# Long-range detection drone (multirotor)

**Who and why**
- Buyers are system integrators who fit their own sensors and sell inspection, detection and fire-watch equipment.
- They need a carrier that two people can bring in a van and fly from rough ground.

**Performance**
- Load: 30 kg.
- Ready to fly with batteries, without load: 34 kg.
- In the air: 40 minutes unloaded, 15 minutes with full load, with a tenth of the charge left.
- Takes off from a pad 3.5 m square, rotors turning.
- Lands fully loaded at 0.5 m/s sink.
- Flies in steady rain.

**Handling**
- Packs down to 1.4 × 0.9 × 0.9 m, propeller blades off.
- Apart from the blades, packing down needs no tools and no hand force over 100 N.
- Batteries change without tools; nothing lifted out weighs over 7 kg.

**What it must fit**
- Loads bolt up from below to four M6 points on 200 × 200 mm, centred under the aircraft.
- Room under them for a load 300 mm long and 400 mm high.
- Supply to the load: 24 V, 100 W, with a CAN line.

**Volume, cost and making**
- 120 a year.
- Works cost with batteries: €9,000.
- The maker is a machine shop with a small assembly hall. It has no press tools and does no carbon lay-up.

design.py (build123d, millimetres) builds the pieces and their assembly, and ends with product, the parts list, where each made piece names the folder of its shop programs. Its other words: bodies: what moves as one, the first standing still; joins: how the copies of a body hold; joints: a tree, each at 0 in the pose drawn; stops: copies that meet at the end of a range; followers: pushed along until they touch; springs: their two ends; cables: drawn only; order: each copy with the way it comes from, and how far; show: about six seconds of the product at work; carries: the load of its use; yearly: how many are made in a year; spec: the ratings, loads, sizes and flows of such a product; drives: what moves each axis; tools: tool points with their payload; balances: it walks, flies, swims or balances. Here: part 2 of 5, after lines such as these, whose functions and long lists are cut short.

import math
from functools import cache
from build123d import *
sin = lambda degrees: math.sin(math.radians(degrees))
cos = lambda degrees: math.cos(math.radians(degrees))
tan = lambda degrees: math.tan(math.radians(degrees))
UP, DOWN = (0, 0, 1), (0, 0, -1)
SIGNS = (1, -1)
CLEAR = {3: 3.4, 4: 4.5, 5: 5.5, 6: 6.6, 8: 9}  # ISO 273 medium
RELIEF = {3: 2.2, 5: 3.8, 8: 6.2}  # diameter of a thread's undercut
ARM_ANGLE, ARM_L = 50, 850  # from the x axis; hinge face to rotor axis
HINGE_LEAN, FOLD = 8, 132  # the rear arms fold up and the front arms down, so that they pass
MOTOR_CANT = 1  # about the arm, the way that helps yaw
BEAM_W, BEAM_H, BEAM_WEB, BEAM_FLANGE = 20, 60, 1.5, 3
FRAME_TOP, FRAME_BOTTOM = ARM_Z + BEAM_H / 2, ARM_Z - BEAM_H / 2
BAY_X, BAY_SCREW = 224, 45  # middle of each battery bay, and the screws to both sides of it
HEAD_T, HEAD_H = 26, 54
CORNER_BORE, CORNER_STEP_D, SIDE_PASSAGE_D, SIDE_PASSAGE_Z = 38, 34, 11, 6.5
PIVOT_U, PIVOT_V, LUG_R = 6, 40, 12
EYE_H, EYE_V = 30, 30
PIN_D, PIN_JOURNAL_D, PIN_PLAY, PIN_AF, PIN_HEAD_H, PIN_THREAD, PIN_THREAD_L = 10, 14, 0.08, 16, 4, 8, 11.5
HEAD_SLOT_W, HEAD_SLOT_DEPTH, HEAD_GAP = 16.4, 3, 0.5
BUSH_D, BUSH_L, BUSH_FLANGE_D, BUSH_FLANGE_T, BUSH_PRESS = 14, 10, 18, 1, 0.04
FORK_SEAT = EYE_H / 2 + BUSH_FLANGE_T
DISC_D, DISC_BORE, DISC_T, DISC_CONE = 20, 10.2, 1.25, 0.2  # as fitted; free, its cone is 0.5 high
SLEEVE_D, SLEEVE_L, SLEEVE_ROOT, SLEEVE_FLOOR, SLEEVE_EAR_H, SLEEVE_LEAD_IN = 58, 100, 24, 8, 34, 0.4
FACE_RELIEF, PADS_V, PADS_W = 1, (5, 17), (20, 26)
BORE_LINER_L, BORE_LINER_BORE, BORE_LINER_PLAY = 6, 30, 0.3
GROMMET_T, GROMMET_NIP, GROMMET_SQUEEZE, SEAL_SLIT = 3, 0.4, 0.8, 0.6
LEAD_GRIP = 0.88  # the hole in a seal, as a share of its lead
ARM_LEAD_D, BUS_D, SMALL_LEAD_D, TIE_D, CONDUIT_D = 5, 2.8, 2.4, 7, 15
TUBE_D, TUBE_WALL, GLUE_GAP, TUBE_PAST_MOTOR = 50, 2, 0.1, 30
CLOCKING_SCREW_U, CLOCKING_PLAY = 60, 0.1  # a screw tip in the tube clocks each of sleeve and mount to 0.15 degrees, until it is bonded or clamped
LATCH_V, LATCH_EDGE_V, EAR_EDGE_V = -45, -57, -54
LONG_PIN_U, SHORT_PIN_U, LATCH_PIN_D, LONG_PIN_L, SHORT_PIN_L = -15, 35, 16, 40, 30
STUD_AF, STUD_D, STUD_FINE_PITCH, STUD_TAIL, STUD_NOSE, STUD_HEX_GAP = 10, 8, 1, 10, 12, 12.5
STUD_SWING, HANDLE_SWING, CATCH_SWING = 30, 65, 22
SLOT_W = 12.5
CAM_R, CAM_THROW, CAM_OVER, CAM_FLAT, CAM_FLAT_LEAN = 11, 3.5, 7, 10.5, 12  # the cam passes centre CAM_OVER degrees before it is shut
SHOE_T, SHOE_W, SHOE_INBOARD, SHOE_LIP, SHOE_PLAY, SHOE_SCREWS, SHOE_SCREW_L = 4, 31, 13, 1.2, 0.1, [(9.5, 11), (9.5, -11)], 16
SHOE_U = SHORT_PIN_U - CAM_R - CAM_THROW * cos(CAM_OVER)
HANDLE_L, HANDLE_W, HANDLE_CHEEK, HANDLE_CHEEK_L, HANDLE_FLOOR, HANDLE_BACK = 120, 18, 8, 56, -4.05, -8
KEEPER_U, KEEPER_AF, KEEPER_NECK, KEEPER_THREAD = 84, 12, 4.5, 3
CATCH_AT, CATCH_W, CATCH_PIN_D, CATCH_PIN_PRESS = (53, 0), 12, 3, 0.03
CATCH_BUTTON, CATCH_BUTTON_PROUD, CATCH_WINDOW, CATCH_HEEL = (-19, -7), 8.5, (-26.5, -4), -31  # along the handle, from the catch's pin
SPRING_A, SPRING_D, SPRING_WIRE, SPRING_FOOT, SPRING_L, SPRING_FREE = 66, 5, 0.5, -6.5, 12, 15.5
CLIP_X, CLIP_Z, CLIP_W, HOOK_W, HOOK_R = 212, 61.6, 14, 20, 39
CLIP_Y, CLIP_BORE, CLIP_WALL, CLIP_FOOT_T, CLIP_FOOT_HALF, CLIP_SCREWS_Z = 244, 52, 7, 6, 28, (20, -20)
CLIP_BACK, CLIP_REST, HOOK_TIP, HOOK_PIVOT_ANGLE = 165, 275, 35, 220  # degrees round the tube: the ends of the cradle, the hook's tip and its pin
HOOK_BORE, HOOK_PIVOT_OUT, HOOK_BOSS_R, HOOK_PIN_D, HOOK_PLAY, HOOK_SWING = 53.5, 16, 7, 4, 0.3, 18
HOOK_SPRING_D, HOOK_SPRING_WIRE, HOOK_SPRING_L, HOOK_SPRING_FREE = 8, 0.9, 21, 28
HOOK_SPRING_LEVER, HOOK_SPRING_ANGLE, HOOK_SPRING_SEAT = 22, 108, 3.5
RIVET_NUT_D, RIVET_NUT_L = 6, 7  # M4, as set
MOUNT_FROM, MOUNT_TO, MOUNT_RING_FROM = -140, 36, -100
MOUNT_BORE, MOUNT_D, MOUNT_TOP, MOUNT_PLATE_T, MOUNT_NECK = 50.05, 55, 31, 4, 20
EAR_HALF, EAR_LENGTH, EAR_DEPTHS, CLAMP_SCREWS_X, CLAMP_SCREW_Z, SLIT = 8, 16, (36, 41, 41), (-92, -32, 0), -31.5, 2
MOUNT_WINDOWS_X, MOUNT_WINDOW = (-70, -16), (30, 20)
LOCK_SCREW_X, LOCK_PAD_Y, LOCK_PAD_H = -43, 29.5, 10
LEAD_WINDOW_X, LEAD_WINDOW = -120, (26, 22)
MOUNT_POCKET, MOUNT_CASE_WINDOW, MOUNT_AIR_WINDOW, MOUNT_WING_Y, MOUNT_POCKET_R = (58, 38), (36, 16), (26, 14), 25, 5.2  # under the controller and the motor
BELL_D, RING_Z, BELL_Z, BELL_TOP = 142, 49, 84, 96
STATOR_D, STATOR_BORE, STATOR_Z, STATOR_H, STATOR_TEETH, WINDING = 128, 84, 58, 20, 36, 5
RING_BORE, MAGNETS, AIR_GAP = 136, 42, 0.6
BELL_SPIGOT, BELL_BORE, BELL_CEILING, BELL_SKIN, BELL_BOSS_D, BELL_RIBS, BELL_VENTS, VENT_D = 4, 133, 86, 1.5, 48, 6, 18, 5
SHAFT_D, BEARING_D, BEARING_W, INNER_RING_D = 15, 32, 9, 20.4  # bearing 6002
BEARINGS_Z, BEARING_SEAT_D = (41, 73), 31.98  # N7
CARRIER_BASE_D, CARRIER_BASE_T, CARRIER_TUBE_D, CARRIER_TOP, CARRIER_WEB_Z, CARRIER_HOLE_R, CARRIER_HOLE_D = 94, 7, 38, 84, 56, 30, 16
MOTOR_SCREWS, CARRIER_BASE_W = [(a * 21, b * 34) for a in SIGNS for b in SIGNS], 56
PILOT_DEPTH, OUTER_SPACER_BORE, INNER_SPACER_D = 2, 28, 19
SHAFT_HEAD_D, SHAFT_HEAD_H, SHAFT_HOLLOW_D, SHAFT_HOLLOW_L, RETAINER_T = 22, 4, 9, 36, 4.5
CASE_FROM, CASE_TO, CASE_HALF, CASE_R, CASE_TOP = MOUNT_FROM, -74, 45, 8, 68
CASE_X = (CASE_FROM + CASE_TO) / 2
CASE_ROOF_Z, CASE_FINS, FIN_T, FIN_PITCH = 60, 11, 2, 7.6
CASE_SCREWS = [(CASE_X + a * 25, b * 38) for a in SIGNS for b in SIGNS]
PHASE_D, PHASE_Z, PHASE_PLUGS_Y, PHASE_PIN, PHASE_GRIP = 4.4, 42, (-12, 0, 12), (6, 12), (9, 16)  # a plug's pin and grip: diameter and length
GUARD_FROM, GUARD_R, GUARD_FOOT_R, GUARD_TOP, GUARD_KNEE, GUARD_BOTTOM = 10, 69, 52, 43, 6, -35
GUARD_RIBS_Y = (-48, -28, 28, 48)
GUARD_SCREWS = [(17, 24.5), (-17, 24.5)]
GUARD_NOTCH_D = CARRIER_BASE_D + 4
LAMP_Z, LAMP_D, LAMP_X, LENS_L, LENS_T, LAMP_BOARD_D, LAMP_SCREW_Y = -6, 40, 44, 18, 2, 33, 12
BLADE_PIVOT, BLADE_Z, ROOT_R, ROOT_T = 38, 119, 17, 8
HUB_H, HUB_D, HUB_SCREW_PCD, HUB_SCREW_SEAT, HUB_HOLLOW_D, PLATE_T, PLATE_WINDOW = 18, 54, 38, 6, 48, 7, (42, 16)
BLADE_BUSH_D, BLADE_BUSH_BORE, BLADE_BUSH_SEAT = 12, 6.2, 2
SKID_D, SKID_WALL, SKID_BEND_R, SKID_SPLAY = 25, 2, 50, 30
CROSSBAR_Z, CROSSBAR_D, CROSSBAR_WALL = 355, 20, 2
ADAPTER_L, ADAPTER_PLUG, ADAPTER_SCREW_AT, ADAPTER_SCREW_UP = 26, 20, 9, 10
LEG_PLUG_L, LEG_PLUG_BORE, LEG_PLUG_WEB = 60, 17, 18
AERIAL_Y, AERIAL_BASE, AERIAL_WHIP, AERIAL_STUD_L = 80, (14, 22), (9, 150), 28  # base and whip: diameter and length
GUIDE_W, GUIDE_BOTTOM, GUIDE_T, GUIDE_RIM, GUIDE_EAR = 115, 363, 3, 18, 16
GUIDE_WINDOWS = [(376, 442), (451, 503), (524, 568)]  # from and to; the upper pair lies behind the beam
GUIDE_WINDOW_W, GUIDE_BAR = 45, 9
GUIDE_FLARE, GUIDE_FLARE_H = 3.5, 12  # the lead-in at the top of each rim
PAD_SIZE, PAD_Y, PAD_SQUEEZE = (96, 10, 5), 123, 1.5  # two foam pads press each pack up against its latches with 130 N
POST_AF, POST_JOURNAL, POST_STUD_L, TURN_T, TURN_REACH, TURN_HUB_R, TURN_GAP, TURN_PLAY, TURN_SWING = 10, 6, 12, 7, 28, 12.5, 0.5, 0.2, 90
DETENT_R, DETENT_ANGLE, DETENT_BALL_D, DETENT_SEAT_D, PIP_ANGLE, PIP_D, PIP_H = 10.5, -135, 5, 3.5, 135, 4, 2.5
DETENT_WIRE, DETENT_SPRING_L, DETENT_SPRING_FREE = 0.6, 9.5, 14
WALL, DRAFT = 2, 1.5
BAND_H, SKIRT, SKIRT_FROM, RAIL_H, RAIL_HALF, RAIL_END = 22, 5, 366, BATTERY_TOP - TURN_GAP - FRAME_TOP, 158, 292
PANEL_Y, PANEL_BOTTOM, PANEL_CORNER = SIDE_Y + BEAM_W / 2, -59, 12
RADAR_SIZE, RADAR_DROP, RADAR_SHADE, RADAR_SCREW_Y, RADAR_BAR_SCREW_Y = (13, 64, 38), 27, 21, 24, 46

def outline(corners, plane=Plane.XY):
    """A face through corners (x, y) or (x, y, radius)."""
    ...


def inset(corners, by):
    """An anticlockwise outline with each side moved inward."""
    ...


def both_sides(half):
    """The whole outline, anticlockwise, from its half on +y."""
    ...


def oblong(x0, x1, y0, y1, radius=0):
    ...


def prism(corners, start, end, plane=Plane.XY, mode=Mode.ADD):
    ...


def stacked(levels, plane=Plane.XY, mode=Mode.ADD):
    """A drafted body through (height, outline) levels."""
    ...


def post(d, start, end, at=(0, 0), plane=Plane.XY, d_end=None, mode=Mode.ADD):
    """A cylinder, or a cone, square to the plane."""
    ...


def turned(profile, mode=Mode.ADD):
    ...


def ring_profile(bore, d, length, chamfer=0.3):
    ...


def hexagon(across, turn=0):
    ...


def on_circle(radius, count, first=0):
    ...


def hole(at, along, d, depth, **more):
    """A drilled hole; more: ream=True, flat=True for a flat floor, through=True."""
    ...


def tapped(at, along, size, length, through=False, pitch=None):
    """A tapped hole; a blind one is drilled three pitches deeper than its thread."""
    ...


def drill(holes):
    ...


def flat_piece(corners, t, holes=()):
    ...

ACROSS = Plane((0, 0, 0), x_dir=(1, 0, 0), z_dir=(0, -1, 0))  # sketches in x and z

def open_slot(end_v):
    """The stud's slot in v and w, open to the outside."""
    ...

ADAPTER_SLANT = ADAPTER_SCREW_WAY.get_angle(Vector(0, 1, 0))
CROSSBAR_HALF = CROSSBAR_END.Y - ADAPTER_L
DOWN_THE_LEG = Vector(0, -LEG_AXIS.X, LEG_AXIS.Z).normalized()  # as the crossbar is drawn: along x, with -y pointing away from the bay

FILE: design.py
def crossbar_holes():
    """For the adapters; for the aerials, which the front one carries; and for the radar on the rear one."""
    from_below = lambda x, d, depth: hole(Vector(x, 0, 0) + DOWN_THE_LEG * CROSSBAR_D / 2, -DOWN_THE_LEG, d, depth, through=True)
    return [h for s in SIGNS for h in (from_below(s * (CROSSBAR_HALF - ADAPTER_SCREW_AT), CLEAR[4], CROSSBAR_WALL + 0.5), from_below(s * AERIAL_Y, CLEAR[5], CROSSBAR_D),
                                       hole((s * RADAR_BAR_SCREW_Y, -CROSSBAR_D / 2, 0), (0, 1, 0), CLEAR[3], CROSSBAR_D, through=True))]


def make_crossbar():
    with BuildPart() as piece:
        post(CROSSBAR_D, -CROSSBAR_HALF, CROSSBAR_HALF, plane=Plane.YZ)
        post(CROSSBAR_D - 2 * CROSSBAR_WALL, -CROSSBAR_HALF, CROSSBAR_HALF, plane=Plane.YZ, mode=Mode.SUBTRACT)
        drill(crossbar_holes())
    return piece.part


# The adapter's z runs along the crossbar to the leg's axis at z = 0, and its x down the leg
ADAPTER_PLUG_D = CROSSBAR_D - 2 * CROSSBAR_WALL - 0.2
ADAPTER_PROFILE = [(0, -ADAPTER_L - ADAPTER_PLUG), (ADAPTER_PLUG_D / 2, -ADAPTER_L - ADAPTER_PLUG, 0.8), (ADAPTER_PLUG_D / 2, -ADAPTER_L), (CROSSBAR_D / 2, -ADAPTER_L),
                   (CROSSBAR_D / 2, -8), (0, -8)]
ADAPTER_LEG = Plane((0, 0, 0), x_dir=(0, 1, 0), z_dir=(cos(ADAPTER_SLANT), 0, sin(ADAPTER_SLANT)))
ADAPTER_SADDLE = hole(ADAPTER_LEG.z_dir * SKID_D, -ADAPTER_LEG.z_dir, SKID_D, 2 * SKID_D, through=True, flat=True)
ADAPTER_HOLES = [tapped(ADAPTER_LEG.z_dir * -ADAPTER_SCREW_UP - ADAPTER_LEG.y_dir * SKID_D / 2, -ADAPTER_LEG.y_dir, 5, 11),
                 tapped((ADAPTER_PLUG_D / 2, 0, -ADAPTER_L - ADAPTER_SCREW_AT), (-1, 0, 0), 4, 9.5)]


def make_adapter():
    """Bonded into the crossbar, which pulls on it in a landing; the screw clocks it"""
    with BuildPart() as piece:
        turned(ADAPTER_PROFILE)
        drill([ADAPTER_SADDLE, *ADAPTER_HOLES])
    return piece.part


LEG_PLUG_D = SKID_D - 2 * SKID_WALL - 0.3
LEG_PLUG_PROFILE = [(0, -LEG_PLUG_L / 2), (LEG_PLUG_D / 2, -LEG_PLUG_L / 2, 0.8), (LEG_PLUG_D / 2, LEG_PLUG_L / 2, 0.8), (0, LEG_PLUG_L / 2)]
LEG_PLUG_HOLES = [hole((LEG_PLUG_D / 2, 0, 0), (-1, 0, 0), CLEAR[6], LEG_PLUG_D, through=True)]
LEG_PLUG_BORES = [hole((0, 0, s * LEG_PLUG_L / 2), (0, 0, -s), LEG_PLUG_BORE, (LEG_PLUG_L - LEG_PLUG_WEB) / 2, flat=True) for s in SIGNS]


def make_leg_plug():
    """Bonded into the leg: it carries the bending past the hole, and the crossbar's screw clamps through solid metal"""
    with BuildPart() as piece:
        turned(LEG_PLUG_PROFILE)
        drill(LEG_PLUG_HOLES + LEG_PLUG_BORES)
    return piece.part


# Battery bays: the guide's origin is the lower inner edge of the side beam, its +y outward

GUIDE_FOOT, GUIDE_HEAD = GUIDE_BOTTOM - FRAME_BOTTOM, BEAM_H - 2
flared = lambda half, foot, radius, flare: [(-half, foot, radius), (half, foot, radius), (half, GUIDE_HEAD - GUIDE_FLARE_H, 8), (half + flare, GUIDE_HEAD),
                                            (-half - flare, GUIDE_HEAD), (-half, GUIDE_HEAD - GUIDE_FLARE_H, 8)]
GUIDE_OUTLINE = flared(GUIDE_W / 2, GUIDE_FOOT, 2, GUIDE_FLARE - 1)
GUIDE_EAR_T = 4
GUIDE_HOLES = [hole((s * BAY_SCREW, BEAM_W / 2, -GUIDE_EAR_T), UP, CLEAR[4], GUIDE_EAR_T, through=True) for s in SIGNS]


def make_guide(drilled=True):
    """A lattice with a rim that guides the pack and carries it; its top is flared."""
    lean = GUIDE_RIM * tan(0.7)
    half, mouth = GUIDE_W / 2 - GUIDE_T, GUIDE_W / 2 - GUIDE_T + GUIDE_FLARE
    room = flared(half, GUIDE_FOOT + GUIDE_T, 1, GUIDE_FLARE)
    room[4:4] = [(mouth, GUIDE_HEAD + 20), (-mouth, GUIDE_HEAD + 20)]
    with BuildPart() as piece:
        stacked([(0, inset(GUIDE_OUTLINE, 0.05)), (GUIDE_T / 2, GUIDE_OUTLINE), (GUIDE_RIM, inset(GUIDE_OUTLINE, lean))], ACROSS)
        stacked([(GUIDE_T, room), (GUIDE_RIM + 1, inset(room, -lean))], ACROSS, Mode.SUBTRACT)
        prism([(-GUIDE_T, GUIDE_WINDOWS[-1][1] - FRAME_BOTTOM + 1), (-GUIDE_T / 2 - 0.1, GUIDE_HEAD), (-GUIDE_T, GUIDE_HEAD)], -half, half, Plane.YZ, Mode.SUBTRACT)
        for s in SIGNS:
            ear = oblong(s * BAY_SCREW - GUIDE_EAR / 2, s * BAY_SCREW + GUIDE_EAR / 2, -GUIDE_EAR_T, 0)
            stacked([(-BEAM_W, inset(ear, BEAM_W * tan(0.6))), (0, ear)], ACROSS)
            for low, high in GUIDE_WINDOWS:
                x0, x1 = sorted((s * GUIDE_BAR / 2, s * (GUIDE_BAR / 2 + GUIDE_WINDOW_W)))
                prism(oblong(x0, x1, low - FRAME_BOTTOM, high - FRAME_BOTTOM, 2), 0, GUIDE_T, ACROSS, Mode.SUBTRACT)
        if drilled:
            drill(GUIDE_HOLES)
    return piece.part


PAD_OUTLINE = oblong(-PAD_SIZE[0] / 2, PAD_SIZE[0] / 2, -PAD_SIZE[1] / 2, PAD_SIZE[1] / 2, 1)


def make_battery_pad():
    return flat_piece(PAD_OUTLINE, PAD_SIZE[2])


POST_H = RAIL_H + TURN_GAP
POST_TOP = POST_H + TURN_T + TURN_PLAY
POST_PROFILE = [(0, -POST_STUD_L), (2.5, -POST_STUD_L, 0.5), (2.5, -2), (RELIEF[5] / 2, -2), (RELIEF[5] / 2, 0), (POST_AF / 2 + 1, 0), (POST_AF / 2 + 1, POST_H), (POST_JOURNAL / 2, POST_H),
                (POST_JOURNAL / 2, POST_TOP, 0.3), (0, POST_TOP)]
POST_HOLES = [tapped((0, 0, POST_TOP), DOWN, 3, 8)]


def make_latch_post():
    """Screws into the side beam's spigot and carries a battery latch"""
    with BuildPart() as piece:
        turned(POST_PROFILE)
        prism(hexagon(POST_AF), -20, 80, mode=Mode.INTERSECT)
        drill(POST_HOLES)
    return piece.part


# The latch's x points over the pack when it is shut; heights are from its underside
round_post = lambda angle: (DETENT_R * cos(angle), DETENT_R * sin(angle))
DETENT_AT = round_post(DETENT_ANGLE)
DETENT_BALL_Z = math.sqrt(DETENT_BALL_D ** 2 - DETENT_SEAT_D ** 2) / 2 - TURN_GAP
DETENT_LIFT = DETENT_BALL_D / 2 - TURN_GAP - DETENT_BALL_Z
DETENT_SPRING_Z = DETENT_BALL_Z + math.sqrt(DETENT_WIRE * (DETENT_BALL_D - DETENT_WIRE))
TURN_TOP = 2 * TURN_T


def make_battery_latch():
    """A turn button: its ramp presses the pack down on its pads, and the notch under its hub stops on the bezel's pip."""
    with BuildPart() as piece:
        post(2 * TURN_HUB_R, 0, TURN_T)
        prism([(0, -9), (TURN_REACH, -6, 5), (TURN_REACH, 6, 5), (0, 9)], 0, TURN_T)
        prism([(-9, 0), (-1, 0), (-9, TURN_T / 2)], TURN_HUB_R, TURN_REACH, Plane.YZ, Mode.SUBTRACT)
        prism(oblong(8, TURN_REACH - 2, -1.5, 1.5, 1.4), TURN_T, TURN_TOP)
        post(DETENT_BALL_D + 3, 0, TURN_TOP, DETENT_AT)
        post(DETENT_BALL_D + 0.5, 0, DETENT_SPRING_Z + DETENT_SPRING_L, DETENT_AT, mode=Mode.SUBTRACT)
        with BuildPart(mode=Mode.SUBTRACT):
            prism(oblong(-PIP_D / 2, TURN_HUB_R + 2, -PIP_D / 2, TURN_HUB_R + 2), 0, PIP_H, Plane.XY.rotated((0, 0, PIP_ANGLE - TURN_SWING)))
            post(2 * DETENT_R - PIP_D - 1, 0, PIP_H, mode=Mode.SUBTRACT)
        post(POST_JOURNAL + 0.3, 0, TURN_T, mode=Mode.SUBTRACT)
    return piece.part


def make_detent_spring():
    return plain_ring(DETENT_BALL_D - 2 * DETENT_WIRE, DETENT_BALL_D, DETENT_SPRING_L)


# Clip and hook have their origin on the outer web of the side beam; their outlines are in y and z

def round_clip(angle, out=0.0):
    """A point on the clip's bore, or so far outside it."""
    return CLIP_Y - PANEL_Y + (CLIP_BORE / 2 + out) * cos(angle), CLIP_Z + (CLIP_BORE / 2 + out) * sin(angle)


CLIP_CENTRE, HOOK_PIVOT = round_clip(0, -CLIP_BORE / 2), round_clip(HOOK_PIVOT_ANGLE, HOOK_PIVOT_OUT)
STEM_TOP = HOOK_PIVOT[1] + HOOK_BOSS_R
HOOK_SPRING_SLOPE = HOOK_SPRING_ANGLE + HOOK_SWING / 2 - 90
HOOK_SPRING_WAY = Vector(0, cos(HOOK_SPRING_SLOPE), sin(HOOK_SPRING_SLOPE))
HOOK_SPRING_TOP = Vector(0, *HOOK_PIVOT) + Vector(0, cos(HOOK_SPRING_ANGLE), sin(HOOK_SPRING_ANGLE)) * HOOK_SPRING_LEVER
HOOK_SPRING_FOOT = HOOK_SPRING_TOP - HOOK_SPRING_WAY * HOOK_SPRING_L


def make_arm_clip():
    """The cradle of a folded arm, on a stem that carries the hook and its spring."""
    ends = (-CLIP_W / 2, CLIP_W / 2)
    by_spring = lambda along, up: (HOOK_SPRING_FOOT.Y + along * HOOK_SPRING_WAY.Y - up * HOOK_SPRING_WAY.Z, HOOK_SPRING_FOOT.Z + along * HOOK_SPRING_WAY.Z + up * HOOK_SPRING_WAY.Y)
    down_to_stem = (STEM_TOP - by_spring(HOOK_SPRING_SEAT, 0)[1]) / HOOK_SPRING_WAY.Y
    with BuildPart() as piece:
        # cradle
        post(CLIP_BORE + 2 * CLIP_WALL, *ends, CLIP_CENTRE, Plane.YZ)
        prism([CLIP_CENTRE, round_clip(CLIP_REST), round_clip(CLIP_REST + 25, CLIP_WALL + 1), round_clip(CLIP_REST + 45, 30), round_clip(45, 30), round_clip(115, 30), round_clip(CLIP_BACK, 30)],
              *ends, Plane.YZ, Mode.SUBTRACT)
        # foot, and stem with the spring's buttress
        prism(oblong(0, CLIP_FOOT_T, -CLIP_FOOT_HALF, CLIP_FOOT_HALF), *ends, Plane.YZ)
        prism([(0, -13), (24, -9, 10), round_clip(260, CLIP_WALL - 1), (CLIP_CENTRE[0] - 20, STEM_TOP), by_spring(HOOK_SPRING_SEAT, down_to_stem), (*by_spring(HOOK_SPRING_SEAT, 6.5), 1),
               (*by_spring(-3, 6.5), 3), (19, 13), (0, 13)], *ends, Plane.YZ)
        post(CLIP_BORE, *ends, CLIP_CENTRE, Plane.YZ, mode=Mode.SUBTRACT)
        post(HOOK_PIN_D, *ends, HOOK_PIVOT, Plane.YZ, mode=Mode.SUBTRACT)
        post(HOOK_SPRING_D + 0.8, 0, HOOK_SPRING_SEAT + 1, plane=Plane(HOOK_SPRING_FOOT, z_dir=HOOK_SPRING_WAY), mode=Mode.SUBTRACT)
        for z in CLIP_SCREWS_Z:
            drill([hole((0, CLIP_FOOT_T, z), (0, -1, 0), CLEAR[4], CLIP_FOOT_T), hole((0, 0, z), (0, 1, 0), RIVET_NUT_D + 1.6, 0.8)])
        drill([hole((0, 19, CLIP_SCREWS_Z[0]), (0, 1, 0), 8.4, 60)])  # for the upper screw and its key
    return piece.part


def make_clip_hook():
    """The tube lifts its nose and passes under it. The tube's pull runs just above the pin and keeps it shut, until a thumb lifts the nose."""
    ends, (y, z), (tip_y, tip_z) = (-HOOK_W / 2, HOOK_W / 2), HOOK_PIVOT, round_clip(HOOK_TIP)
    roof = z + HOOK_BOSS_R / cos(HOOK_SWING)  # of the slot between the cheeks: it meets the stem when the hook is open
    with BuildPart() as piece:
        # bow, nose and cheeks
        post(2 * HOOK_R, *ends, (CLIP_CENTRE[0] - 4, CLIP_Z), Plane.YZ)
        prism([CLIP_CENTRE, round_clip(200, 40), round_clip(270, 60), round_clip(340, 60), round_clip(HOOK_TIP, 40)], *ends, Plane.YZ, Mode.SUBTRACT)
        prism([(tip_y, tip_z), (tip_y + 15, tip_z + 10, 4), (tip_y + 24, tip_z + 10, 2), (tip_y + 24, tip_z + 15, 2), round_clip(75, 11), round_clip(75, 2)], *ends, Plane.YZ)
        post(2 * HOOK_BOSS_R, *ends, HOOK_PIVOT, Plane.YZ)
        prism([(y - HOOK_BOSS_R * cos(15), z - HOOK_BOSS_R * sin(15)), (y + HOOK_BOSS_R, z), round_clip(195), round_clip(195, 16.5)], *ends, Plane.YZ)
        post(HOOK_BORE, *ends, CLIP_CENTRE, Plane.YZ, mode=Mode.SUBTRACT)
        # it rests on the back of the cradle
        with BuildPart(mode=Mode.SUBTRACT):
            post(CLIP_BORE + 2 * CLIP_WALL, *ends, CLIP_CENTRE, Plane.YZ)
            prism([CLIP_CENTRE, round_clip(CLIP_BACK - 5, 40), round_clip(250, 40)], *ends, Plane.YZ, Mode.INTERSECT)
        prism([(y - 20, z - 20), (y + 20, z - 20), (y + 20, roof), (y, roof), (y - 20, roof + 20 * tan(HOOK_SWING))], -CLIP_W / 2 - HOOK_PLAY, CLIP_W / 2 + HOOK_PLAY, Plane.YZ, Mode.SUBTRACT)
        post(HOOK_PIN_D + HOOK_PLAY, *ends, HOOK_PIVOT, Plane.YZ, mode=Mode.SUBTRACT)
        post(HOOK_SPRING_D + 0.8, 0, 10, plane=Plane(HOOK_SPRING_TOP, z_dir=-HOOK_SPRING_WAY), d_end=HOOK_SPRING_D + 4, mode=Mode.SUBTRACT)
    return piece.part


def make_hook_spring():
    return plain_ring(HOOK_SPRING_D - 2 * HOOK_SPRING_WIRE, HOOK_SPRING_D, HOOK_SPRING_L)


# Arm hinge and latch

SLEEVE_PIVOT_HOLE = hole((PIVOT_U, PIVOT_V, EYE_H / 2), DOWN, BUSH_D, EYE_H, ream=True, through=True)
SLEEVE_HOLES = [tapped((u, s * SLEEVE_D / 2, 0), (0, -s, 0), KEEPER_THREAD, 4.5, through=True) for u, s in ((CLOCKING_SCREW_U, 1), (KEEPER_U, -1))]
SLEEVE_BORE = TUBE_D + 2 * GLUE_GAP
SHOE_SEAT_U = SHOE_U - SHOE_T
SHOE_SCREW_U = SHOE_U - SHOE_SCREW_L
SLEEVE_SHOE_HOLES = [hole((FACE_RELIEF, LATCH_V + v, w), (1, 0, 0), CLEAR[3], SHOE_SEAT_U - FACE_RELIEF, through=True) for v, w in SHOE_SCREWS]
SLEEVE_COUNTERBORES = [hole((FACE_RELIEF, LATCH_V + v, w), (1, 0, 0), 6, SHOE_SCREW_U - FACE_RELIEF, flat=True) for v, w in SHOE_SCREWS]
SHOE_SEAT = oblong(EAR_EDGE_V - 1, LATCH_V + SHOE_INBOARD + 0.2, -SLEEVE_D / 2, SLEEVE_D / 2)


@cache
def make_root_sleeve():
    """Bonded on the arm tube: the hinge's eye on one side, the ear that carries the cam's shoe on the other."""
    flank = SLEEVE_D / 2 + 0.5
    with BuildPart() as piece:
        prism([(EAR_EDGE_V, -SLEEVE_EAR_H / 2, 3), (-14, -flank, 10), (14, -flank, 10), (PIVOT_V - LUG_R - 1, -EYE_H / 2 - 3), (PIVOT_V - LUG_R - 1, -EYE_H / 2),
               (EYE_V, -EYE_H / 2), (EYE_V, EYE_H / 2), (PIVOT_V - LUG_R - 1, EYE_H / 2), (PIVOT_V - LUG_R - 1, EYE_H / 2 + 3), (14, flank, 10), (-14, flank, 10),
               (EAR_EDGE_V, SLEEVE_EAR_H / 2, 3)], FACE_RELIEF, SLEEVE_ROOT, Plane.YZ)
        for s in SIGNS:
            prism(oblong(*PADS_V, *sorted(s * w for w in PADS_W), 1.5), 0, FACE_RELIEF, Plane.YZ)
        post(SLEEVE_D, SLEEVE_ROOT, SLEEVE_L, plane=Plane.YZ)
        prism([(-3, EYE_V), (SLEEVE_ROOT, EYE_V), (SLEEVE_ROOT, EYE_V + 2), (PIVOT_U + 7.5, PIVOT_V + LUG_R, LUG_R), (PIVOT_U - LUG_R, PIVOT_V + LUG_R, LUG_R),
               (PIVOT_U - LUG_R, EYE_V + 5, 6)], -EYE_H / 2, EYE_H / 2)
        prism(SHOE_SEAT, SHOE_SEAT_U, SLEEVE_ROOT, Plane.YZ, Mode.SUBTRACT)
        prism(open_slot(LATCH_V + SLOT_W / 2 - 0.5), -1, SLEEVE_ROOT, Plane.YZ, Mode.SUBTRACT)
        post(SLEEVE_BORE, SLEEVE_FLOOR, SLEEVE_L, plane=Plane.YZ, mode=Mode.SUBTRACT)
        post(SLEEVE_BORE, SLEEVE_L - SLEEVE_LEAD_IN, SLEEVE_L, plane=Plane.YZ, d_end=SLEEVE_BORE + 2 * SLEEVE_LEAD_IN, mode=Mode.SUBTRACT)
        post(CORNER_STEP_D, 0, SLEEVE_FLOOR, plane=Plane.YZ, mode=Mode.SUBTRACT)
        post(CORNER_BORE, 0, FACE_RELIEF + BORE_LINER_L, plane=Plane.YZ, mode=Mode.SUBTRACT)
        drill([SLEEVE_PIVOT_HOLE, *SLEEVE_HOLES, *SLEEVE_SHOE_HOLES, *SLEEVE_COUNTERBORES])
    return piece.part


CAM_AT = (-CAM_THROW * cos(CAM_OVER), -CAM_THROW * sin(CAM_OVER))
SHOE_HOLES = [tapped((0, v, w), (-1, 0, 0), 3, SHOE_T, through=True) for v, w in SHOE_SCREWS]


def make_cam_shoe():
    """Origin on its face, at the stud. Its lip follows the cam, so that the cam can't roll outward and stretch the latch as it opens."""
    edge = EAR_EDGE_V - LATCH_V
    with BuildPart() as piece:
        prism([(-SHOE_T, edge), (-1, edge), (SHOE_LIP, edge + 3), (SHOE_LIP, CAM_AT[1]), (0, CAM_AT[1]), (0, SHOE_INBOARD), (-SHOE_T, SHOE_INBOARD)], -SHOE_W / 2, SHOE_W / 2)
        post(2 * (CAM_R + SHOE_PLAY), -SHOE_W, SHOE_W, (CAM_R + SHOE_PLAY, CAM_AT[1]), mode=Mode.SUBTRACT)
        prism([(v - LATCH_V, *rest) for v, *rest in open_slot(LATCH_V + SLOT_W / 2)], -SHOE_T, SHOE_LIP, Plane.YZ, Mode.SUBTRACT)
        drill(SHOE_HOLES)
    return piece.part


def make_bore_liner():
    """Rounds the mouth of a cable way, in the corner and in the sleeve, for the conduit to slide over."""
    inner, outer, blend = BORE_LINER_BORE / 2, (CORNER_BORE - BORE_LINER_PLAY) / 2, BORE_LINER_L / 2 - 0.2
    with BuildPart() as piece:
        revolve(outline([(inner, 0, blend), (outer, 0), (outer, BORE_LINER_L), (inner, BORE_LINER_L, blend)], Plane.XZ), Axis.Z)
    return piece.part


GROMMET_D = CORNER_BORE + GROMMET_SQUEEZE
GROMMET_SLIT = oblong(0, GROMMET_D, -SEAL_SLIT / 2, SEAL_SLIT / 2)


def make_hinge_grommet():
    """Shut in between the corner's step and its liner, it grips the conduit by a groove; it is slit to go over it."""
    with BuildPart() as piece:
        post(GROMMET_D, 0, GROMMET_T)
        post(LEAD_GRIP * CONDUIT_D, 0, GROMMET_T, mode=Mode.SUBTRACT)
        prism(GROMMET_SLIT, 0, GROMMET_T, mode=Mode.SUBTRACT)
    return piece.part


def revolved(profile, holes=(), across_flats=None):
    """A turned piece, from round bar or from hexagon."""
    with BuildPart() as piece:
        turned(profile)
        if across_flats:
            prism(hexagon(across_flats), -200, 200, mode=Mode.INTERSECT)
        drill(holes)
    return piece.part


# The pin's origin is its shoulder, which bears on a bush; its head lies in the corner's slot, clear of the floor
PIN_NECK, PIN_SHANK = HEAD_H / 2 - HEAD_SLOT_DEPTH + HEAD_GAP - FORK_SEAT, FORK_SEAT + HEAD_H / 2 + DISC_T / 2
PIN_PROFILE = [(0, -PIN_NECK - PIN_HEAD_H), (PIN_AF / 2 + 1, -PIN_NECK - PIN_HEAD_H, 0.5), (PIN_AF / 2 + 1, -PIN_NECK), ((PIN_JOURNAL_D - PIN_PLAY) / 2, -PIN_NECK), ((PIN_JOURNAL_D - PIN_PLAY) / 2, 0, 0.3),
               ((PIN_D - PIN_PLAY) / 2, 0), ((PIN_D - PIN_PLAY) / 2, PIN_SHANK, 0.3), (RELIEF[PIN_THREAD] / 2, PIN_SHANK), (RELIEF[PIN_THREAD] / 2, PIN_SHANK + 2), (PIN_THREAD / 2, PIN_SHANK + 2),
               (PIN_THREAD / 2, PIN_SHANK + PIN_THREAD_L, 0.9), (0, PIN_SHANK + PIN_THREAD_L)]
BUSH_PROFILE = [(PIN_D / 2, -BUSH_L, 0.3), ((BUSH_D + BUSH_PRESS) / 2, -BUSH_L, 0.5), ((BUSH_D + BUSH_PRESS) / 2, 0), (BUSH_FLANGE_D / 2, 0), (BUSH_FLANGE_D / 2, BUSH_FLANGE_T), (PIN_D / 2, BUSH_FLANGE_T, 0.3)]


def make_hinge_pin():
    return revolved(PIN_PROFILE, across_flats=PIN_AF)


def make_hinge_bush():
    return revolved(BUSH_PROFILE)


def make_disc_spring():
    return revolved([(DISC_BORE / 2, DISC_CONE), (DISC_D / 2, 0), (DISC_D / 2, DISC_T), (DISC_BORE / 2, DISC_T + DISC_CONE)])


def latch_pin_profile(length):
    return [(0, -length / 2), ((LATCH_PIN_D - PIN_PLAY) / 2, -length / 2, 0.6), ((LATCH_PIN_D - PIN_PLAY) / 2, length / 2, 0.6), (0, length / 2)]


LONG_PIN_HOLES = [tapped((LATCH_PIN_D / 2, 0, 0), (-1, 0, 0), STUD_D, LATCH_PIN_D, through=True)]
SHORT_PIN_HOLES = [tapped((LATCH_PIN_D / 2, 0, 0), (-1, 0, 0), STUD_D, LATCH_PIN_D, through=True, pitch=STUD_FINE_PITCH),
                   tapped((0, 0, SHORT_PIN_L / 2), DOWN, 4, (SHORT_PIN_L - STUD_D) / 2 + 0.6, through=True)]


def make_long_pin():
    return revolved(latch_pin_profile(LONG_PIN_L), LONG_PIN_HOLES)


def make_short_pin():
    return revolved(latch_pin_profile(SHORT_PIN_L), SHORT_PIN_HOLES)


# The stud has a coarse and a fine thread: one turn of its hexagon sets the latch by their difference
STUD_SPAN = SHORT_PIN_U - LONG_PIN_U
STUD_HEAD_END = [(STUD_D / 2, STUD_HEX_GAP - 2), (RELIEF[STUD_D] / 2, STUD_HEX_GAP - 2), (RELIEF[STUD_D] / 2, STUD_HEX_GAP), (STUD_AF / 2 + 1, STUD_HEX_GAP)]
STUD_PROFILE = [(0, -STUD_TAIL), (STUD_D / 2, -STUD_TAIL, 0.6), *STUD_HEAD_END, *[(r, STUD_SPAN - z) for r, z in STUD_HEAD_END[::-1]],
                (STUD_D / 2, STUD_SPAN + STUD_NOSE, 0.6), (0, STUD_SPAN + STUD_NOSE)]


def make_latch_stud():
    return revolved(STUD_PROFILE, across_flats=STUD_AF)


HANDLE_HOLES = [hole((0, 0, SHORT_PIN_L / 2), DOWN, LATCH_PIN_D, SHORT_PIN_L, ream=True, through=True), hole((*CATCH_AT, HANDLE_W / 2), DOWN, CATCH_PIN_D - CATCH_PIN_PRESS, HANDLE_W, ream=True, through=True)]

HANDLE_SPRING_SEAT = hole((SPRING_A, HANDLE_FLOOR, 0), (0, -1, 0), SPRING_D + 0.4, HANDLE_FLOOR - SPRING_FOOT, flat=True)
HANDLE_FLOOR_FROM = -HANDLE_FLOOR * sin(HANDLE_SWING) - math.sqrt(LATCH_PIN_D ** 2 / 4 - HANDLE_FLOOR ** 2) * cos(HANDLE_SWING)  # the end of the floor meets the stud when the handle is open
HANDLE_WINDOW = oblong(*[CATCH_AT[0] + a for a in CATCH_WINDOW], -SLOT_W / 2, SLOT_W / 2, 3.2)


def make_latch_handle():
    """A channel with a cam in each cheek, and a window for the catch's button. The cam's flat frees the stud when the handle stands out."""
    with BuildPart() as piece:
        post(2 * CAM_R, -SHORT_PIN_L / 2, SHORT_PIN_L / 2, CAM_AT)
        prism([(CAM_AT[0], -CAM_FLAT), (14, -CAM_FLAT, 12), (24, HANDLE_BACK, 12), (HANDLE_L, HANDLE_BACK, 2), (HANDLE_L, HANDLE_FLOOR + 2, 2), (HANDLE_CHEEK_L + 10, HANDLE_FLOOR + 2, 6),
               (HANDLE_CHEEK_L, HANDLE_CHEEK, 3), (20, HANDLE_CHEEK, 12), (8, CAM_AT[1] + CAM_R, 12), (CAM_AT[0], CAM_AT[1] + CAM_R)], -SHORT_PIN_L / 2, SHORT_PIN_L / 2)
        for lean in (0, CAM_FLAT_LEAN):
            prism(oblong(-20, 20, -20, -CAM_FLAT), -20, 20, Plane.XY.rotated((0, 0, -lean)), Mode.SUBTRACT)
        prism(both_sides([(-20, SHORT_PIN_L / 2), (12, SHORT_PIN_L / 2, 10), (26, HANDLE_W / 2, 10), (HANDLE_L + 1, HANDLE_W / 2)]), -20, 20, ACROSS, Mode.INTERSECT)
        prism(oblong(-20, HANDLE_L + 1, -SLOT_W / 2, SLOT_W / 2), -20, -HANDLE_FLOOR, ACROSS, Mode.SUBTRACT)
        for way_through in (oblong(-20, HANDLE_FLOOR_FROM, -SLOT_W / 2, SLOT_W / 2, 3.2), HANDLE_WINDOW):
            prism(way_through, -20, 20, ACROSS, Mode.SUBTRACT)
        drill([*HANDLE_HOLES, HANDLE_SPRING_SEAT])
    return piece.part


# The keeper's z points away from the sleeve
KEEPER_TIP, KEEPER_RELIEF, KEEPER_COLLAR, KEEPER_GAP, KEEPER_HEAD, KEEPER_HEAD_D = 6, 0.8, 1, 4, 2.5, 11.8
KEEPER_PROFILE = [(0, -KEEPER_TIP), (KEEPER_THREAD / 2, -KEEPER_TIP, 0.5), (KEEPER_THREAD / 2, -KEEPER_RELIEF), (RELIEF[KEEPER_THREAD] / 2, -KEEPER_RELIEF), (RELIEF[KEEPER_THREAD] / 2, 0),
                  (KEEPER_AF / 2 + 1, 0), (KEEPER_AF / 2 + 1, KEEPER_COLLAR), (KEEPER_NECK / 2, KEEPER_COLLAR), (KEEPER_NECK / 2, KEEPER_COLLAR + KEEPER_GAP),
                  (KEEPER_HEAD_D / 2, KEEPER_COLLAR + KEEPER_GAP), (KEEPER_HEAD_D / 2, KEEPER_COLLAR + KEEPER_GAP + KEEPER_HEAD, 1.8), (0, KEEPER_COLLAR + KEEPER_GAP + KEEPER_HEAD)]


def make_keeper():
    return revolved(KEEPER_PROFILE, across_flats=KEEPER_AF)


# The catch's origin is its pin, which lies under the middle of the hook's 3.5 of square overlap: a pull on the handle doesn't open it
CATCH_NOSE = KEEPER_U - SHORT_PIN_U + KEEPER_NECK / 2 + 0.15 - CATCH_AT[0]
CATCH_HOOK = -LATCH_V - SLEEVE_D / 2 - KEEPER_COLLAR - KEEPER_GAP - CATCH_AT[1] + 0.25
CATCH_SPRING_TOP = SPRING_FOOT + SPRING_L - CATCH_AT[1]
CATCH_TAIL, CATCH_TAIL_TOP, CATCH_THROAT, CATCH_THROAT_FLOOR, CATCH_HOOK_T = 19, 8.5, 3.6, 6.5, 3.2
CATCH_TAIL_UNDER = (HANDLE_FLOOR - CATCH_AT[1] + CATCH_TAIL * sin(CATCH_SWING)) / cos(CATCH_SWING)  # the tail meets the handle's floor
CATCH_SOLE, CATCH_BUTTON_FACE = HANDLE_FLOOR - CATCH_AT[1], HANDLE_BACK - CATCH_BUTTON_PROUD - CATCH_AT[1]
CATCH_OUTLINE = [(CATCH_HEEL, CATCH_SOLE), (CATCH_BUTTON[0], CATCH_SOLE, 1.6), (CATCH_BUTTON[0], CATCH_BUTTON_FACE, 2), (CATCH_BUTTON[1], CATCH_BUTTON_FACE, 2), (CATCH_BUTTON[1], -3.5, 3.2),
                 (3.5, -3.5, 3.4), (6.5, CATCH_TAIL_UNDER, 3.2), (CATCH_TAIL, CATCH_TAIL_UNDER), (CATCH_TAIL, CATCH_TAIL_TOP, 1.5), (9.5, CATCH_TAIL_TOP, 3.2), (7, CATCH_HOOK + CATCH_HOOK_T, 1),
                 (1, CATCH_HOOK + CATCH_HOOK_T), (CATCH_NOSE, CATCH_HOOK + 0.6), (CATCH_NOSE, CATCH_HOOK), (CATCH_THROAT, CATCH_HOOK, 1.6), (CATCH_THROAT, CATCH_THROAT_FLOOR, 1.6),
                 (-2, CATCH_THROAT_FLOOR, 3.4), (-8, 1.5, 3.2), (CATCH_HEEL, CATCH_SOLE + 3, 1)]
CATCH_PIN_HOLE = hole((0, 0, CATCH_W / 2), DOWN, CATCH_PIN_D + 0.1, CATCH_W, ream=True, through=True)
CATCH_SPRING_SEAT = hole((SPRING_A - CATCH_AT[0], CATCH_TAIL_UNDER, 0), (0, 1, 0), SPRING_D + 0.6, CATCH_SPRING_TOP - CATCH_TAIL_UNDER, flat=True)


def make_safety_catch():
    """Its button is pressed through the back of the handle. Its heel lies on the handle's floor, so that it stands ready to snap over the keeper."""
    with BuildPart() as piece:
        prism(CATCH_OUTLINE, -CATCH_W / 2, CATCH_W / 2)
        drill([CATCH_PIN_HOLE, CATCH_SPRING_SEAT])
    return piece.part


def make_catch_spring():
    return plain_ring(SPRING_D - 2 * SPRING_WIRE, SPRING_D, SPRING_L)


def arm_tube(lean):
    """Bought cut, drilled and slotted. Origin under the rotor. The sleeve's screw finds one clocking hole at the front and the other at the rear, each with its motor's cant."""
    from_side = lambda u, roll, s, d, depth: hole(Vector(u - ARM_L, 0, 0) + Vector(0, cos(roll), sin(roll)) * s * TUBE_D / 2, Vector(0, cos(roll), sin(roll)) * -s, d, depth)
    with BuildPart() as piece:
        post(TUBE_D, SLEEVE_FLOOR - ARM_L, TUBE_PAST_MOTOR, plane=Plane.YZ)
        post(TUBE_D - 2 * TUBE_WALL, SLEEVE_FLOOR - ARM_L, TUBE_PAST_MOTOR, plane=Plane.YZ, mode=Mode.SUBTRACT)
        prism(LEAD_WINDOW_OUTLINE, 0, TUBE_D, mode=Mode.SUBTRACT)
        drill([from_side(CLOCKING_SCREW_U, lean - s * MOTOR_CANT, s, KEEPER_THREAD + CLOCKING_PLAY, 2 * TUBE_WALL) for s in SIGNS])
        drill([from_side(KEEPER_U, lean, 1, KEEPER_THREAD + 1.2, TUBE_D), from_side(ARM_L + LOCK_SCREW_X, 0, 1, 4 + CLOCKING_PLAY, TUBE_D)])
    return piece.part


def make_left_arm_tube():
    return arm_tube(-HINGE_LEAN)


def make_right_arm_tube():
    return arm_tube(HINGE_LEAN)


# Motor pod

LEAD_WINDOW_OUTLINE = oblong(LEAD_WINDOW_X - LEAD_WINDOW[0] / 2, LEAD_WINDOW_X + LEAD_WINDOW[0] / 2, -LEAD_WINDOW[1] / 2, LEAD_WINDOW[1] / 2, 6)
MOUNT_UNDER = MOUNT_TOP - MOUNT_PLATE_T
MOUNT_PLATE = both_sides([(MOUNT_FROM, CASE_HALF, CASE_R), (CASE_TO, CASE_HALF, CASE_R), (CASE_TO, 26, 6.5), (-30, 26, 6.5), (-30, 43, 8), (30, 43, 8), (MOUNT_TO, 26), (MOUNT_TO, 25)])
MOUNT_TOP_HOLES = [hole((*p, MOUNT_TOP), DOWN, CLEAR[size], MOUNT_PLATE_T, through=True) for points, size in ((MOTOR_SCREWS, 5), (CASE_SCREWS, 4)) for p in points]
MOUNT_JIG_HOLES = [*[hole((x, EAR_HALF, CLAMP_SCREW_Z), (0, -1, 0), CLEAR[4], EAR_HALF - SLIT / 2, through=True) for x in CLAMP_SCREWS_X],
                   *[tapped((x, -EAR_HALF, CLAMP_SCREW_Z), (0, 1, 0), 4, EAR_HALF - SLIT / 2, through=True) for x in CLAMP_SCREWS_X],
                   *[tapped((LOCK_SCREW_X, s * LOCK_PAD_Y, 0), (0, -s, 0), 4, 5, through=True) for s in SIGNS],
                   *[tapped((MOUNT_TO, y, z), (-1, 0, 0), 3, 8) for y, z in GUARD_SCREWS]]

MOUNT_POCKET_OUTLINE = oblong(CASE_X - MOUNT_POCKET[0] / 2, CASE_X + MOUNT_POCKET[0] / 2, -MOUNT_POCKET[1] / 2, MOUNT_POCKET[1] / 2, MOUNT_POCKET_R)
MOUNT_WING_WINDOWS = [oblong(x - long / 2, x + long / 2, *sorted((s * MOUNT_WING_Y, s * (MOUNT_WING_Y + wide))), MOUNT_POCKET_R)
                      for x, (long, wide) in ((CASE_X, MOUNT_CASE_WINDOW), (0, MOUNT_AIR_WINDOW)) for s in SIGNS]


def mount_section():
    """The extrusion that the mount is cut from: a plate, a ring with two pads, and a keel."""
    with BuildSketch(Plane.YZ) as section:
        Circle(MOUNT_D / 2)
        add(outline([(-CASE_HALF, MOUNT_TOP), (-CASE_HALF, MOUNT_UNDER), (-MOUNT_NECK, MOUNT_UNDER, 3), (-MOUNT_NECK, 0), (MOUNT_NECK, 0), (MOUNT_NECK, MOUNT_UNDER, 3),
                     (CASE_HALF, MOUNT_UNDER), (CASE_HALF, MOUNT_TOP)][::-1]))
        add(outline([(-EAR_HALF, -max(EAR_DEPTHS), 1), (EAR_HALF, -max(EAR_DEPTHS), 1), (EAR_HALF, 0), (-EAR_HALF, 0)]))
        Rectangle(2 * LOCK_PAD_Y, LOCK_PAD_H)
        Circle(MOUNT_BORE / 2, mode=Mode.SUBTRACT)
    return section.sketch


@cache
def make_motor_mount():
    keel = -MOUNT_D / 2 - 0.5
    side = [(MOUNT_FROM - 1, MOUNT_TOP), (MOUNT_FROM - 1, 14), (MOUNT_RING_FROM, 14, 6.5)]
    for k, (x, depth) in enumerate(zip(CLAMP_SCREWS_X, EAR_DEPTHS)):
        side += [(x - EAR_LENGTH / 2, keel, 4.2)] * bool(k) + [(x - EAR_LENGTH / 2, -depth, 3), (x + EAR_LENGTH / 2, -depth, 3), (x + EAR_LENGTH / 2, keel, 4.2)]
    side += [(MOUNT_TO + 1, keel), (MOUNT_TO + 1, MOUNT_TOP)]
    with BuildPart() as piece:
        extrude(Pos(MOUNT_FROM, 0, 0) * mount_section(), amount=MOUNT_TO - MOUNT_FROM, dir=(1, 0, 0))
        prism(side, -50, 50, ACROSS, Mode.INTERSECT)
        with BuildPart(mode=Mode.SUBTRACT):
            prism(oblong(MOUNT_FROM - 1, MOUNT_TO + 1, -50, 50), MOUNT_UNDER - 1, MOUNT_TOP)
            prism(MOUNT_PLATE, MOUNT_UNDER - 1, MOUNT_TOP, mode=Mode.SUBTRACT)
        for x in MOUNT_WINDOWS_X:
            prism(oblong(x - MOUNT_WINDOW[0] / 2, x + MOUNT_WINDOW[0] / 2, -MOUNT_WINDOW[1] / 2, MOUNT_WINDOW[1] / 2, 7), -50, 50, ACROSS, Mode.SUBTRACT)
        prism(oblong(MOUNT_FROM, MOUNT_TO, -SLIT / 2, SLIT / 2), -50, 0, mode=Mode.SUBTRACT)
        prism(LEAD_WINDOW_OUTLINE, 0, MOUNT_TOP, mode=Mode.SUBTRACT)
        for pocket in (MOUNT_POCKET_OUTLINE, *MOUNT_WING_WINDOWS):
            prism(pocket, MOUNT_UNDER, MOUNT_TOP, mode=Mode.SUBTRACT)
        post(BEARING_D, MOUNT_TOP - PILOT_DEPTH, MOUNT_TOP, mode=Mode.SUBTRACT)
        drill(MOUNT_TOP_HOLES + MOUNT_JIG_HOLES)
    return piece.part


STATOR_TOP = STATOR_Z + STATOR_H
CARRIER_SEAT_D = STATOR_BORE - 0.06
CARRIER_LIP = BEARINGS_Z[1] + BEARING_W
CARRIER_PROFILE = [(BEARING_SEAT_D / 2, MOUNT_TOP, 0.5), (CARRIER_BASE_D / 2, MOUNT_TOP, 0.5), (CARRIER_BASE_D / 2, MOUNT_TOP + CARRIER_BASE_T), (CARRIER_TUBE_D / 2, MOUNT_TOP + CARRIER_BASE_T),
                   (CARRIER_TUBE_D / 2, CARRIER_WEB_Z), (STATOR_BORE / 2 + 2, CARRIER_WEB_Z), (STATOR_BORE / 2 + 2, STATOR_Z), (CARRIER_SEAT_D / 2, STATOR_Z), (CARRIER_SEAT_D / 2, STATOR_TOP, 0.8),
                   (CARRIER_TUBE_D / 2, STATOR_TOP), (CARRIER_TUBE_D / 2, CARRIER_TOP, 0.5), (OUTER_SPACER_BORE / 2, CARRIER_TOP), (OUTER_SPACER_BORE / 2, CARRIER_LIP), (BEARING_SEAT_D / 2, CARRIER_LIP)]
CARRIER_FLATS = [oblong(*sorted((s * CARRIER_BASE_W / 2, s * CARRIER_BASE_D / 2)), -CARRIER_BASE_D / 2, CARRIER_BASE_D / 2) for s in SIGNS]
CARRIER_TAPS = [tapped((*p, MOUNT_TOP), UP, 5, CARRIER_BASE_T, through=True) for p in MOTOR_SCREWS]
CARRIER_AIR_HOLES = [hole((*p, STATOR_Z + 1), DOWN, CARRIER_HOLE_D, STATOR_Z + 1 - MOUNT_TOP, through=True) for p in on_circle(CARRIER_HOLE_R, 6, 30)]


def make_stator_carrier():
    with BuildPart() as piece:
        turned(CARRIER_PROFILE)
        turned([(CARRIER_TUBE_D / 2, STATOR_Z + 1), (STATOR_BORE / 2 - 2.5, STATOR_Z + 1), (STATOR_BORE / 2 - 2.5, STATOR_TOP), (CARRIER_TUBE_D / 2, STATOR_TOP)], Mode.SUBTRACT)
        for flat in CARRIER_FLATS:
            prism(flat, MOUNT_TOP, MOUNT_TOP + CARRIER_BASE_T, mode=Mode.SUBTRACT)
        drill(CARRIER_TAPS + CARRIER_AIR_HOLES)
    return piece.part


def make_stator():
    """Wound lamination stack, bought."""
    yoke, tip = STATOR_BORE / 2 + 4, STATOR_D / 2
    with BuildPart() as piece:
        post(2 * yoke, STATOR_Z, STATOR_TOP)
        with PolarLocations(0, STATOR_TEETH):
            with Locations(((yoke + tip) / 2 - 0.6, 0, STATOR_Z + STATOR_H / 2)):
                Box(tip - yoke + 1, 4, STATOR_H)
                Box(tip - yoke - 4, 7.6, STATOR_H + 2 * WINDING)
        post(STATOR_BORE, STATOR_Z, STATOR_TOP, mode=Mode.SUBTRACT)
    return piece.part


def make_magnet_ring():
    """Steel return ring with its magnets, bought."""
    inside = STATOR_D / 2 + AIR_GAP
    with BuildPart() as piece:
        turned([(RING_BORE / 2, RING_Z), (BELL_D / 2, RING_Z, 0.8), (BELL_D / 2, BELL_Z), (RING_BORE / 2, BELL_Z)])
        with PolarLocations(inside + 2, MAGNETS):
            with Locations((0, 0, STATOR_Z + STATOR_H / 2)):
                Box(4, 8, STATOR_H + 1)
    return piece.part


BELL_PROFILE = [(SHAFT_D / 2, BELL_CEILING, 0.3), (BELL_BORE / 2, BELL_CEILING), (BELL_BORE / 2, BELL_Z - BELL_SPIGOT), (RING_BORE / 2 - 0.03, BELL_Z - BELL_SPIGOT, 0.5), (RING_BORE / 2 - 0.03, BELL_Z),
                (BELL_D / 2, BELL_Z), (BELL_D / 2, BELL_TOP, 1.5), (SHAFT_D / 2, BELL_TOP, 0.5)]
HUB_SCREWS = on_circle(HUB_SCREW_PCD / 2, 4, 45)
BELL_TAPS = [tapped((*p, BELL_TOP), DOWN, 5, BELL_TOP - BELL_CEILING, through=True) for p in HUB_SCREWS]
VENT_Z = BELL_CEILING + 3.8
BELL_VENT_HOLES = [hole((x, y, VENT_Z), (-x, -y, 0), VENT_D, (BELL_D - BELL_BORE) / 2 + 2.5, through=True) for x, y in on_circle(BELL_D / 2, BELL_VENTS, 180 / BELL_VENTS)]


def make_bell():
    """Its ribs work as a fan, which draws air up through the stator and throws it out of the vents."""
    with BuildPart() as piece:
        turned(BELL_PROFILE)
        with BuildSketch(Plane.XY.offset(BELL_CEILING)) as pockets:
            Circle(BELL_BORE / 2 - 0.5)
            Circle(BELL_BOSS_D / 2, mode=Mode.SUBTRACT)
            with PolarLocations(BELL_D / 4, BELL_RIBS):
                Rectangle(BELL_D / 2, 3, mode=Mode.SUBTRACT)
            fillet(pockets.vertices(), 5.2)
        extrude(amount=BELL_TOP - BELL_SKIN - BELL_CEILING, mode=Mode.SUBTRACT)
        drill(BELL_TAPS + BELL_VENT_HOLES)
    return piece.part


SHAFT_SEAT_D, SHAFT_FOOT = SHAFT_D + 0.008, BEARINGS_Z[0] + 0.6
SHAFT_PROFILE = [(0, SHAFT_FOOT), (SHAFT_SEAT_D / 2, SHAFT_FOOT, 0.5), (SHAFT_SEAT_D / 2, BELL_CEILING), (SHAFT_D / 2 + 0.02, BELL_CEILING + 0.5), (SHAFT_D / 2 + 0.02, BELL_TOP),
                 (SHAFT_HEAD_D / 2 - 0.02, BELL_TOP), (SHAFT_HEAD_D / 2 - 0.02, BELL_TOP + SHAFT_HEAD_H, 0.6), (0, BELL_TOP + SHAFT_HEAD_H)]
SHAFT_HOLES = [tapped((0, 0, SHAFT_FOOT), UP, 6, 15)]
SHAFT_HOLLOW = hole((0, 0, BELL_TOP + SHAFT_HEAD_H), DOWN, SHAFT_HOLLOW_D, SHAFT_HOLLOW_L, flat=True)
RETAINER_PROFILE = ring_profile(CLEAR[6], INNER_SPACER_D + 1, RETAINER_T)
PILOT_RING_PROFILE = ring_profile(OUTER_SPACER_BORE, BEARING_SEAT_D - 0.05, BEARINGS_Z[0] - MOUNT_TOP + PILOT_DEPTH - 0.2)
SPACER_L = BEARINGS_Z[1] - BEARINGS_Z[0] - BEARING_W
OUTER_SPACER_PROFILE = ring_profile(OUTER_SPACER_BORE, BEARING_D - 0.2, SPACER_L)
INNER_SPACER_PROFILE = ring_profile(SHAFT_D + 0.2, INNER_SPACER_D, SPACER_L)
TOP_SPACER_PROFILE = ring_profile(SHAFT_D + 0.2, INNER_SPACER_D, BELL_CEILING - CARRIER_LIP)


def make_shaft():
    """Its head takes the lift from the bell and centres the hub."""
    return revolved(SHAFT_PROFILE, [*SHAFT_HOLES, SHAFT_HOLLOW])


def make_retainer():
    return revolved(RETAINER_PROFILE)


def make_pilot_ring():
    """Centres the motor on its mount and shuts the bearings in."""
    return revolved(PILOT_RING_PROFILE)


def make_outer_spacer():
    return revolved(OUTER_SPACER_PROFILE)


def make_inner_spacer():
    return revolved(INNER_SPACER_PROFILE)


def make_top_spacer():
    return revolved(TOP_SPACER_PROFILE)


CASE_TAPS = [tapped((*p, MOUNT_TOP), UP, 4, 9.5) for p in CASE_SCREWS]


def make_motor_controller():
    """Bought, potted in its finned case. Its leads leave its underside into the tube, and its face has three sockets for the phases."""
    with BuildPart() as piece:
        prism([(CASE_FROM, -CASE_HALF, CASE_R), (CASE_TO, -CASE_HALF, 3), (CASE_TO, CASE_HALF, 3), (CASE_FROM, CASE_HALF, CASE_R)], MOUNT_TOP, CASE_TOP)
        with GridLocations(0, FIN_PITCH, 1, CASE_FINS - 1):
            with Locations((CASE_X, 0, CASE_TOP)):
                Box(CASE_TO - CASE_FROM + 2, FIN_PITCH - FIN_T, 2 * (CASE_TOP - CASE_ROOF_Z), mode=Mode.SUBTRACT)
        drill(CASE_TAPS + [hole((CASE_TO, y, PHASE_Z), (-1, 0, 0), PHASE_PIN[0], PHASE_PIN[1] + 1) for y in PHASE_PLUGS_Y])
    return piece.part


def make_phase_plug():
    """A bullet plug on a lead of the stator; its origin is its shoulder."""
    (pin, pin_l), (grip, grip_l) = PHASE_PIN, PHASE_GRIP
    return revolved([(0, -pin_l), (pin / 2, -pin_l, 1), (pin / 2, 0), (grip / 2, 0), (grip / 2, grip_l, 1.5), (0, grip_l)])


@cache
def guard_skin(t=0.0):
    """The guard's outside, or what lies t under it. It leaves its mould along the arm."""
    lean = (GUARD_R + 6) * tan(1)
    with BuildPart() as skin:
        turned([(0, GUARD_BOTTOM - 4), (GUARD_FOOT_R - 1.7 - 1.08 * t, GUARD_BOTTOM - 4), (GUARD_R - t, GUARD_KNEE + 0.2 * t), (GUARD_R - t, GUARD_TOP + 4), (0, GUARD_TOP + 4)])
        prism([(GUARD_FROM - 2 * t, GUARD_BOTTOM + t), (GUARD_R + 16, GUARD_BOTTOM + t + lean), (GUARD_R + 16, GUARD_TOP - t - lean), (GUARD_FROM - 2 * t, GUARD_TOP - t)], -80, 80, ACROSS, Mode.INTERSECT)
        post(LAMP_D + 2 * t, LAMP_X - t, GUARD_R + 2, (0, LAMP_Z), Plane.YZ, LAMP_D + 2 * t + 0.6, Mode.SUBTRACT)
        for at in GUARD_SCREWS:
            post(7.5 + 2 * t, MOUNT_TO + WALL - t, GUARD_R + 2, at, Plane.YZ, 8.5 + 2 * t, Mode.SUBTRACT)
    return skin.part


@cache
def make_pod_guard():
    with BuildPart() as piece:
        add(guard_skin())
        with BuildPart():
            for y in GUARD_RIBS_Y:
                rib = oblong(y - 1.2, y + 1.2, GUARD_KNEE + 2, GUARD_TOP - 3)
                stacked([(30, inset(rib, -0.3)), (GUARD_R + 3, inset(rib, 0.3))], Plane.YZ)
            post(BELL_D, 0, GUARD_TOP, mode=Mode.INTERSECT)
        add(guard_skin(WALL), mode=Mode.SUBTRACT)
        post(GUARD_NOTCH_D, MOUNT_TOP + 4, GUARD_TOP + 1, mode=Mode.SUBTRACT)
        for s in SIGNS:
            post(4.6, LAMP_X - 6, LAMP_X - WALL, (s * LAMP_SCREW_Y, LAMP_Z), Plane.YZ, 4.8)
        drill([hole((LAMP_X, s * LAMP_SCREW_Y, LAMP_Z), (-1, 0, 0), 1.7, 6) for s in SIGNS] + [hole((LAMP_X, 0, LAMP_Z), (-1, 0, 0), 12, WALL)])
        drill([hole((MOUNT_TO + WALL, y, z), (-1, 0, 0), CLEAR[3], WALL) for y, z in GUARD_SCREWS])
    return piece.part


LENS_PROFILE = [(LAMP_D / 2 - 2.2, 0), (LAMP_D / 2 - 0.1, 0, 0.4), (LAMP_D / 2 - 0.1, LENS_L, 3), (0, LENS_L), (0, LENS_L - LENS_T), (LAMP_D / 2 - 2.2, LENS_L - LENS_T, 2)]


def make_lamp_lens():
    return revolved(LENS_PROFILE)


# Propeller: hub and plate have their origin on the rotor's axis, at their underside

HUB_POCKET = ROOT_R - 2
HUB_HOLES = [*[hole((*p, HUB_SCREW_SEAT), DOWN, CLEAR[5], HUB_SCREW_SEAT, through=True) for p in HUB_SCREWS], *[tapped((s * BLADE_PIVOT, 0, HUB_H - BLADE_BUSH_SEAT), DOWN, 6, HUB_H - BLADE_BUSH_SEAT, through=True) for s in SIGNS]]
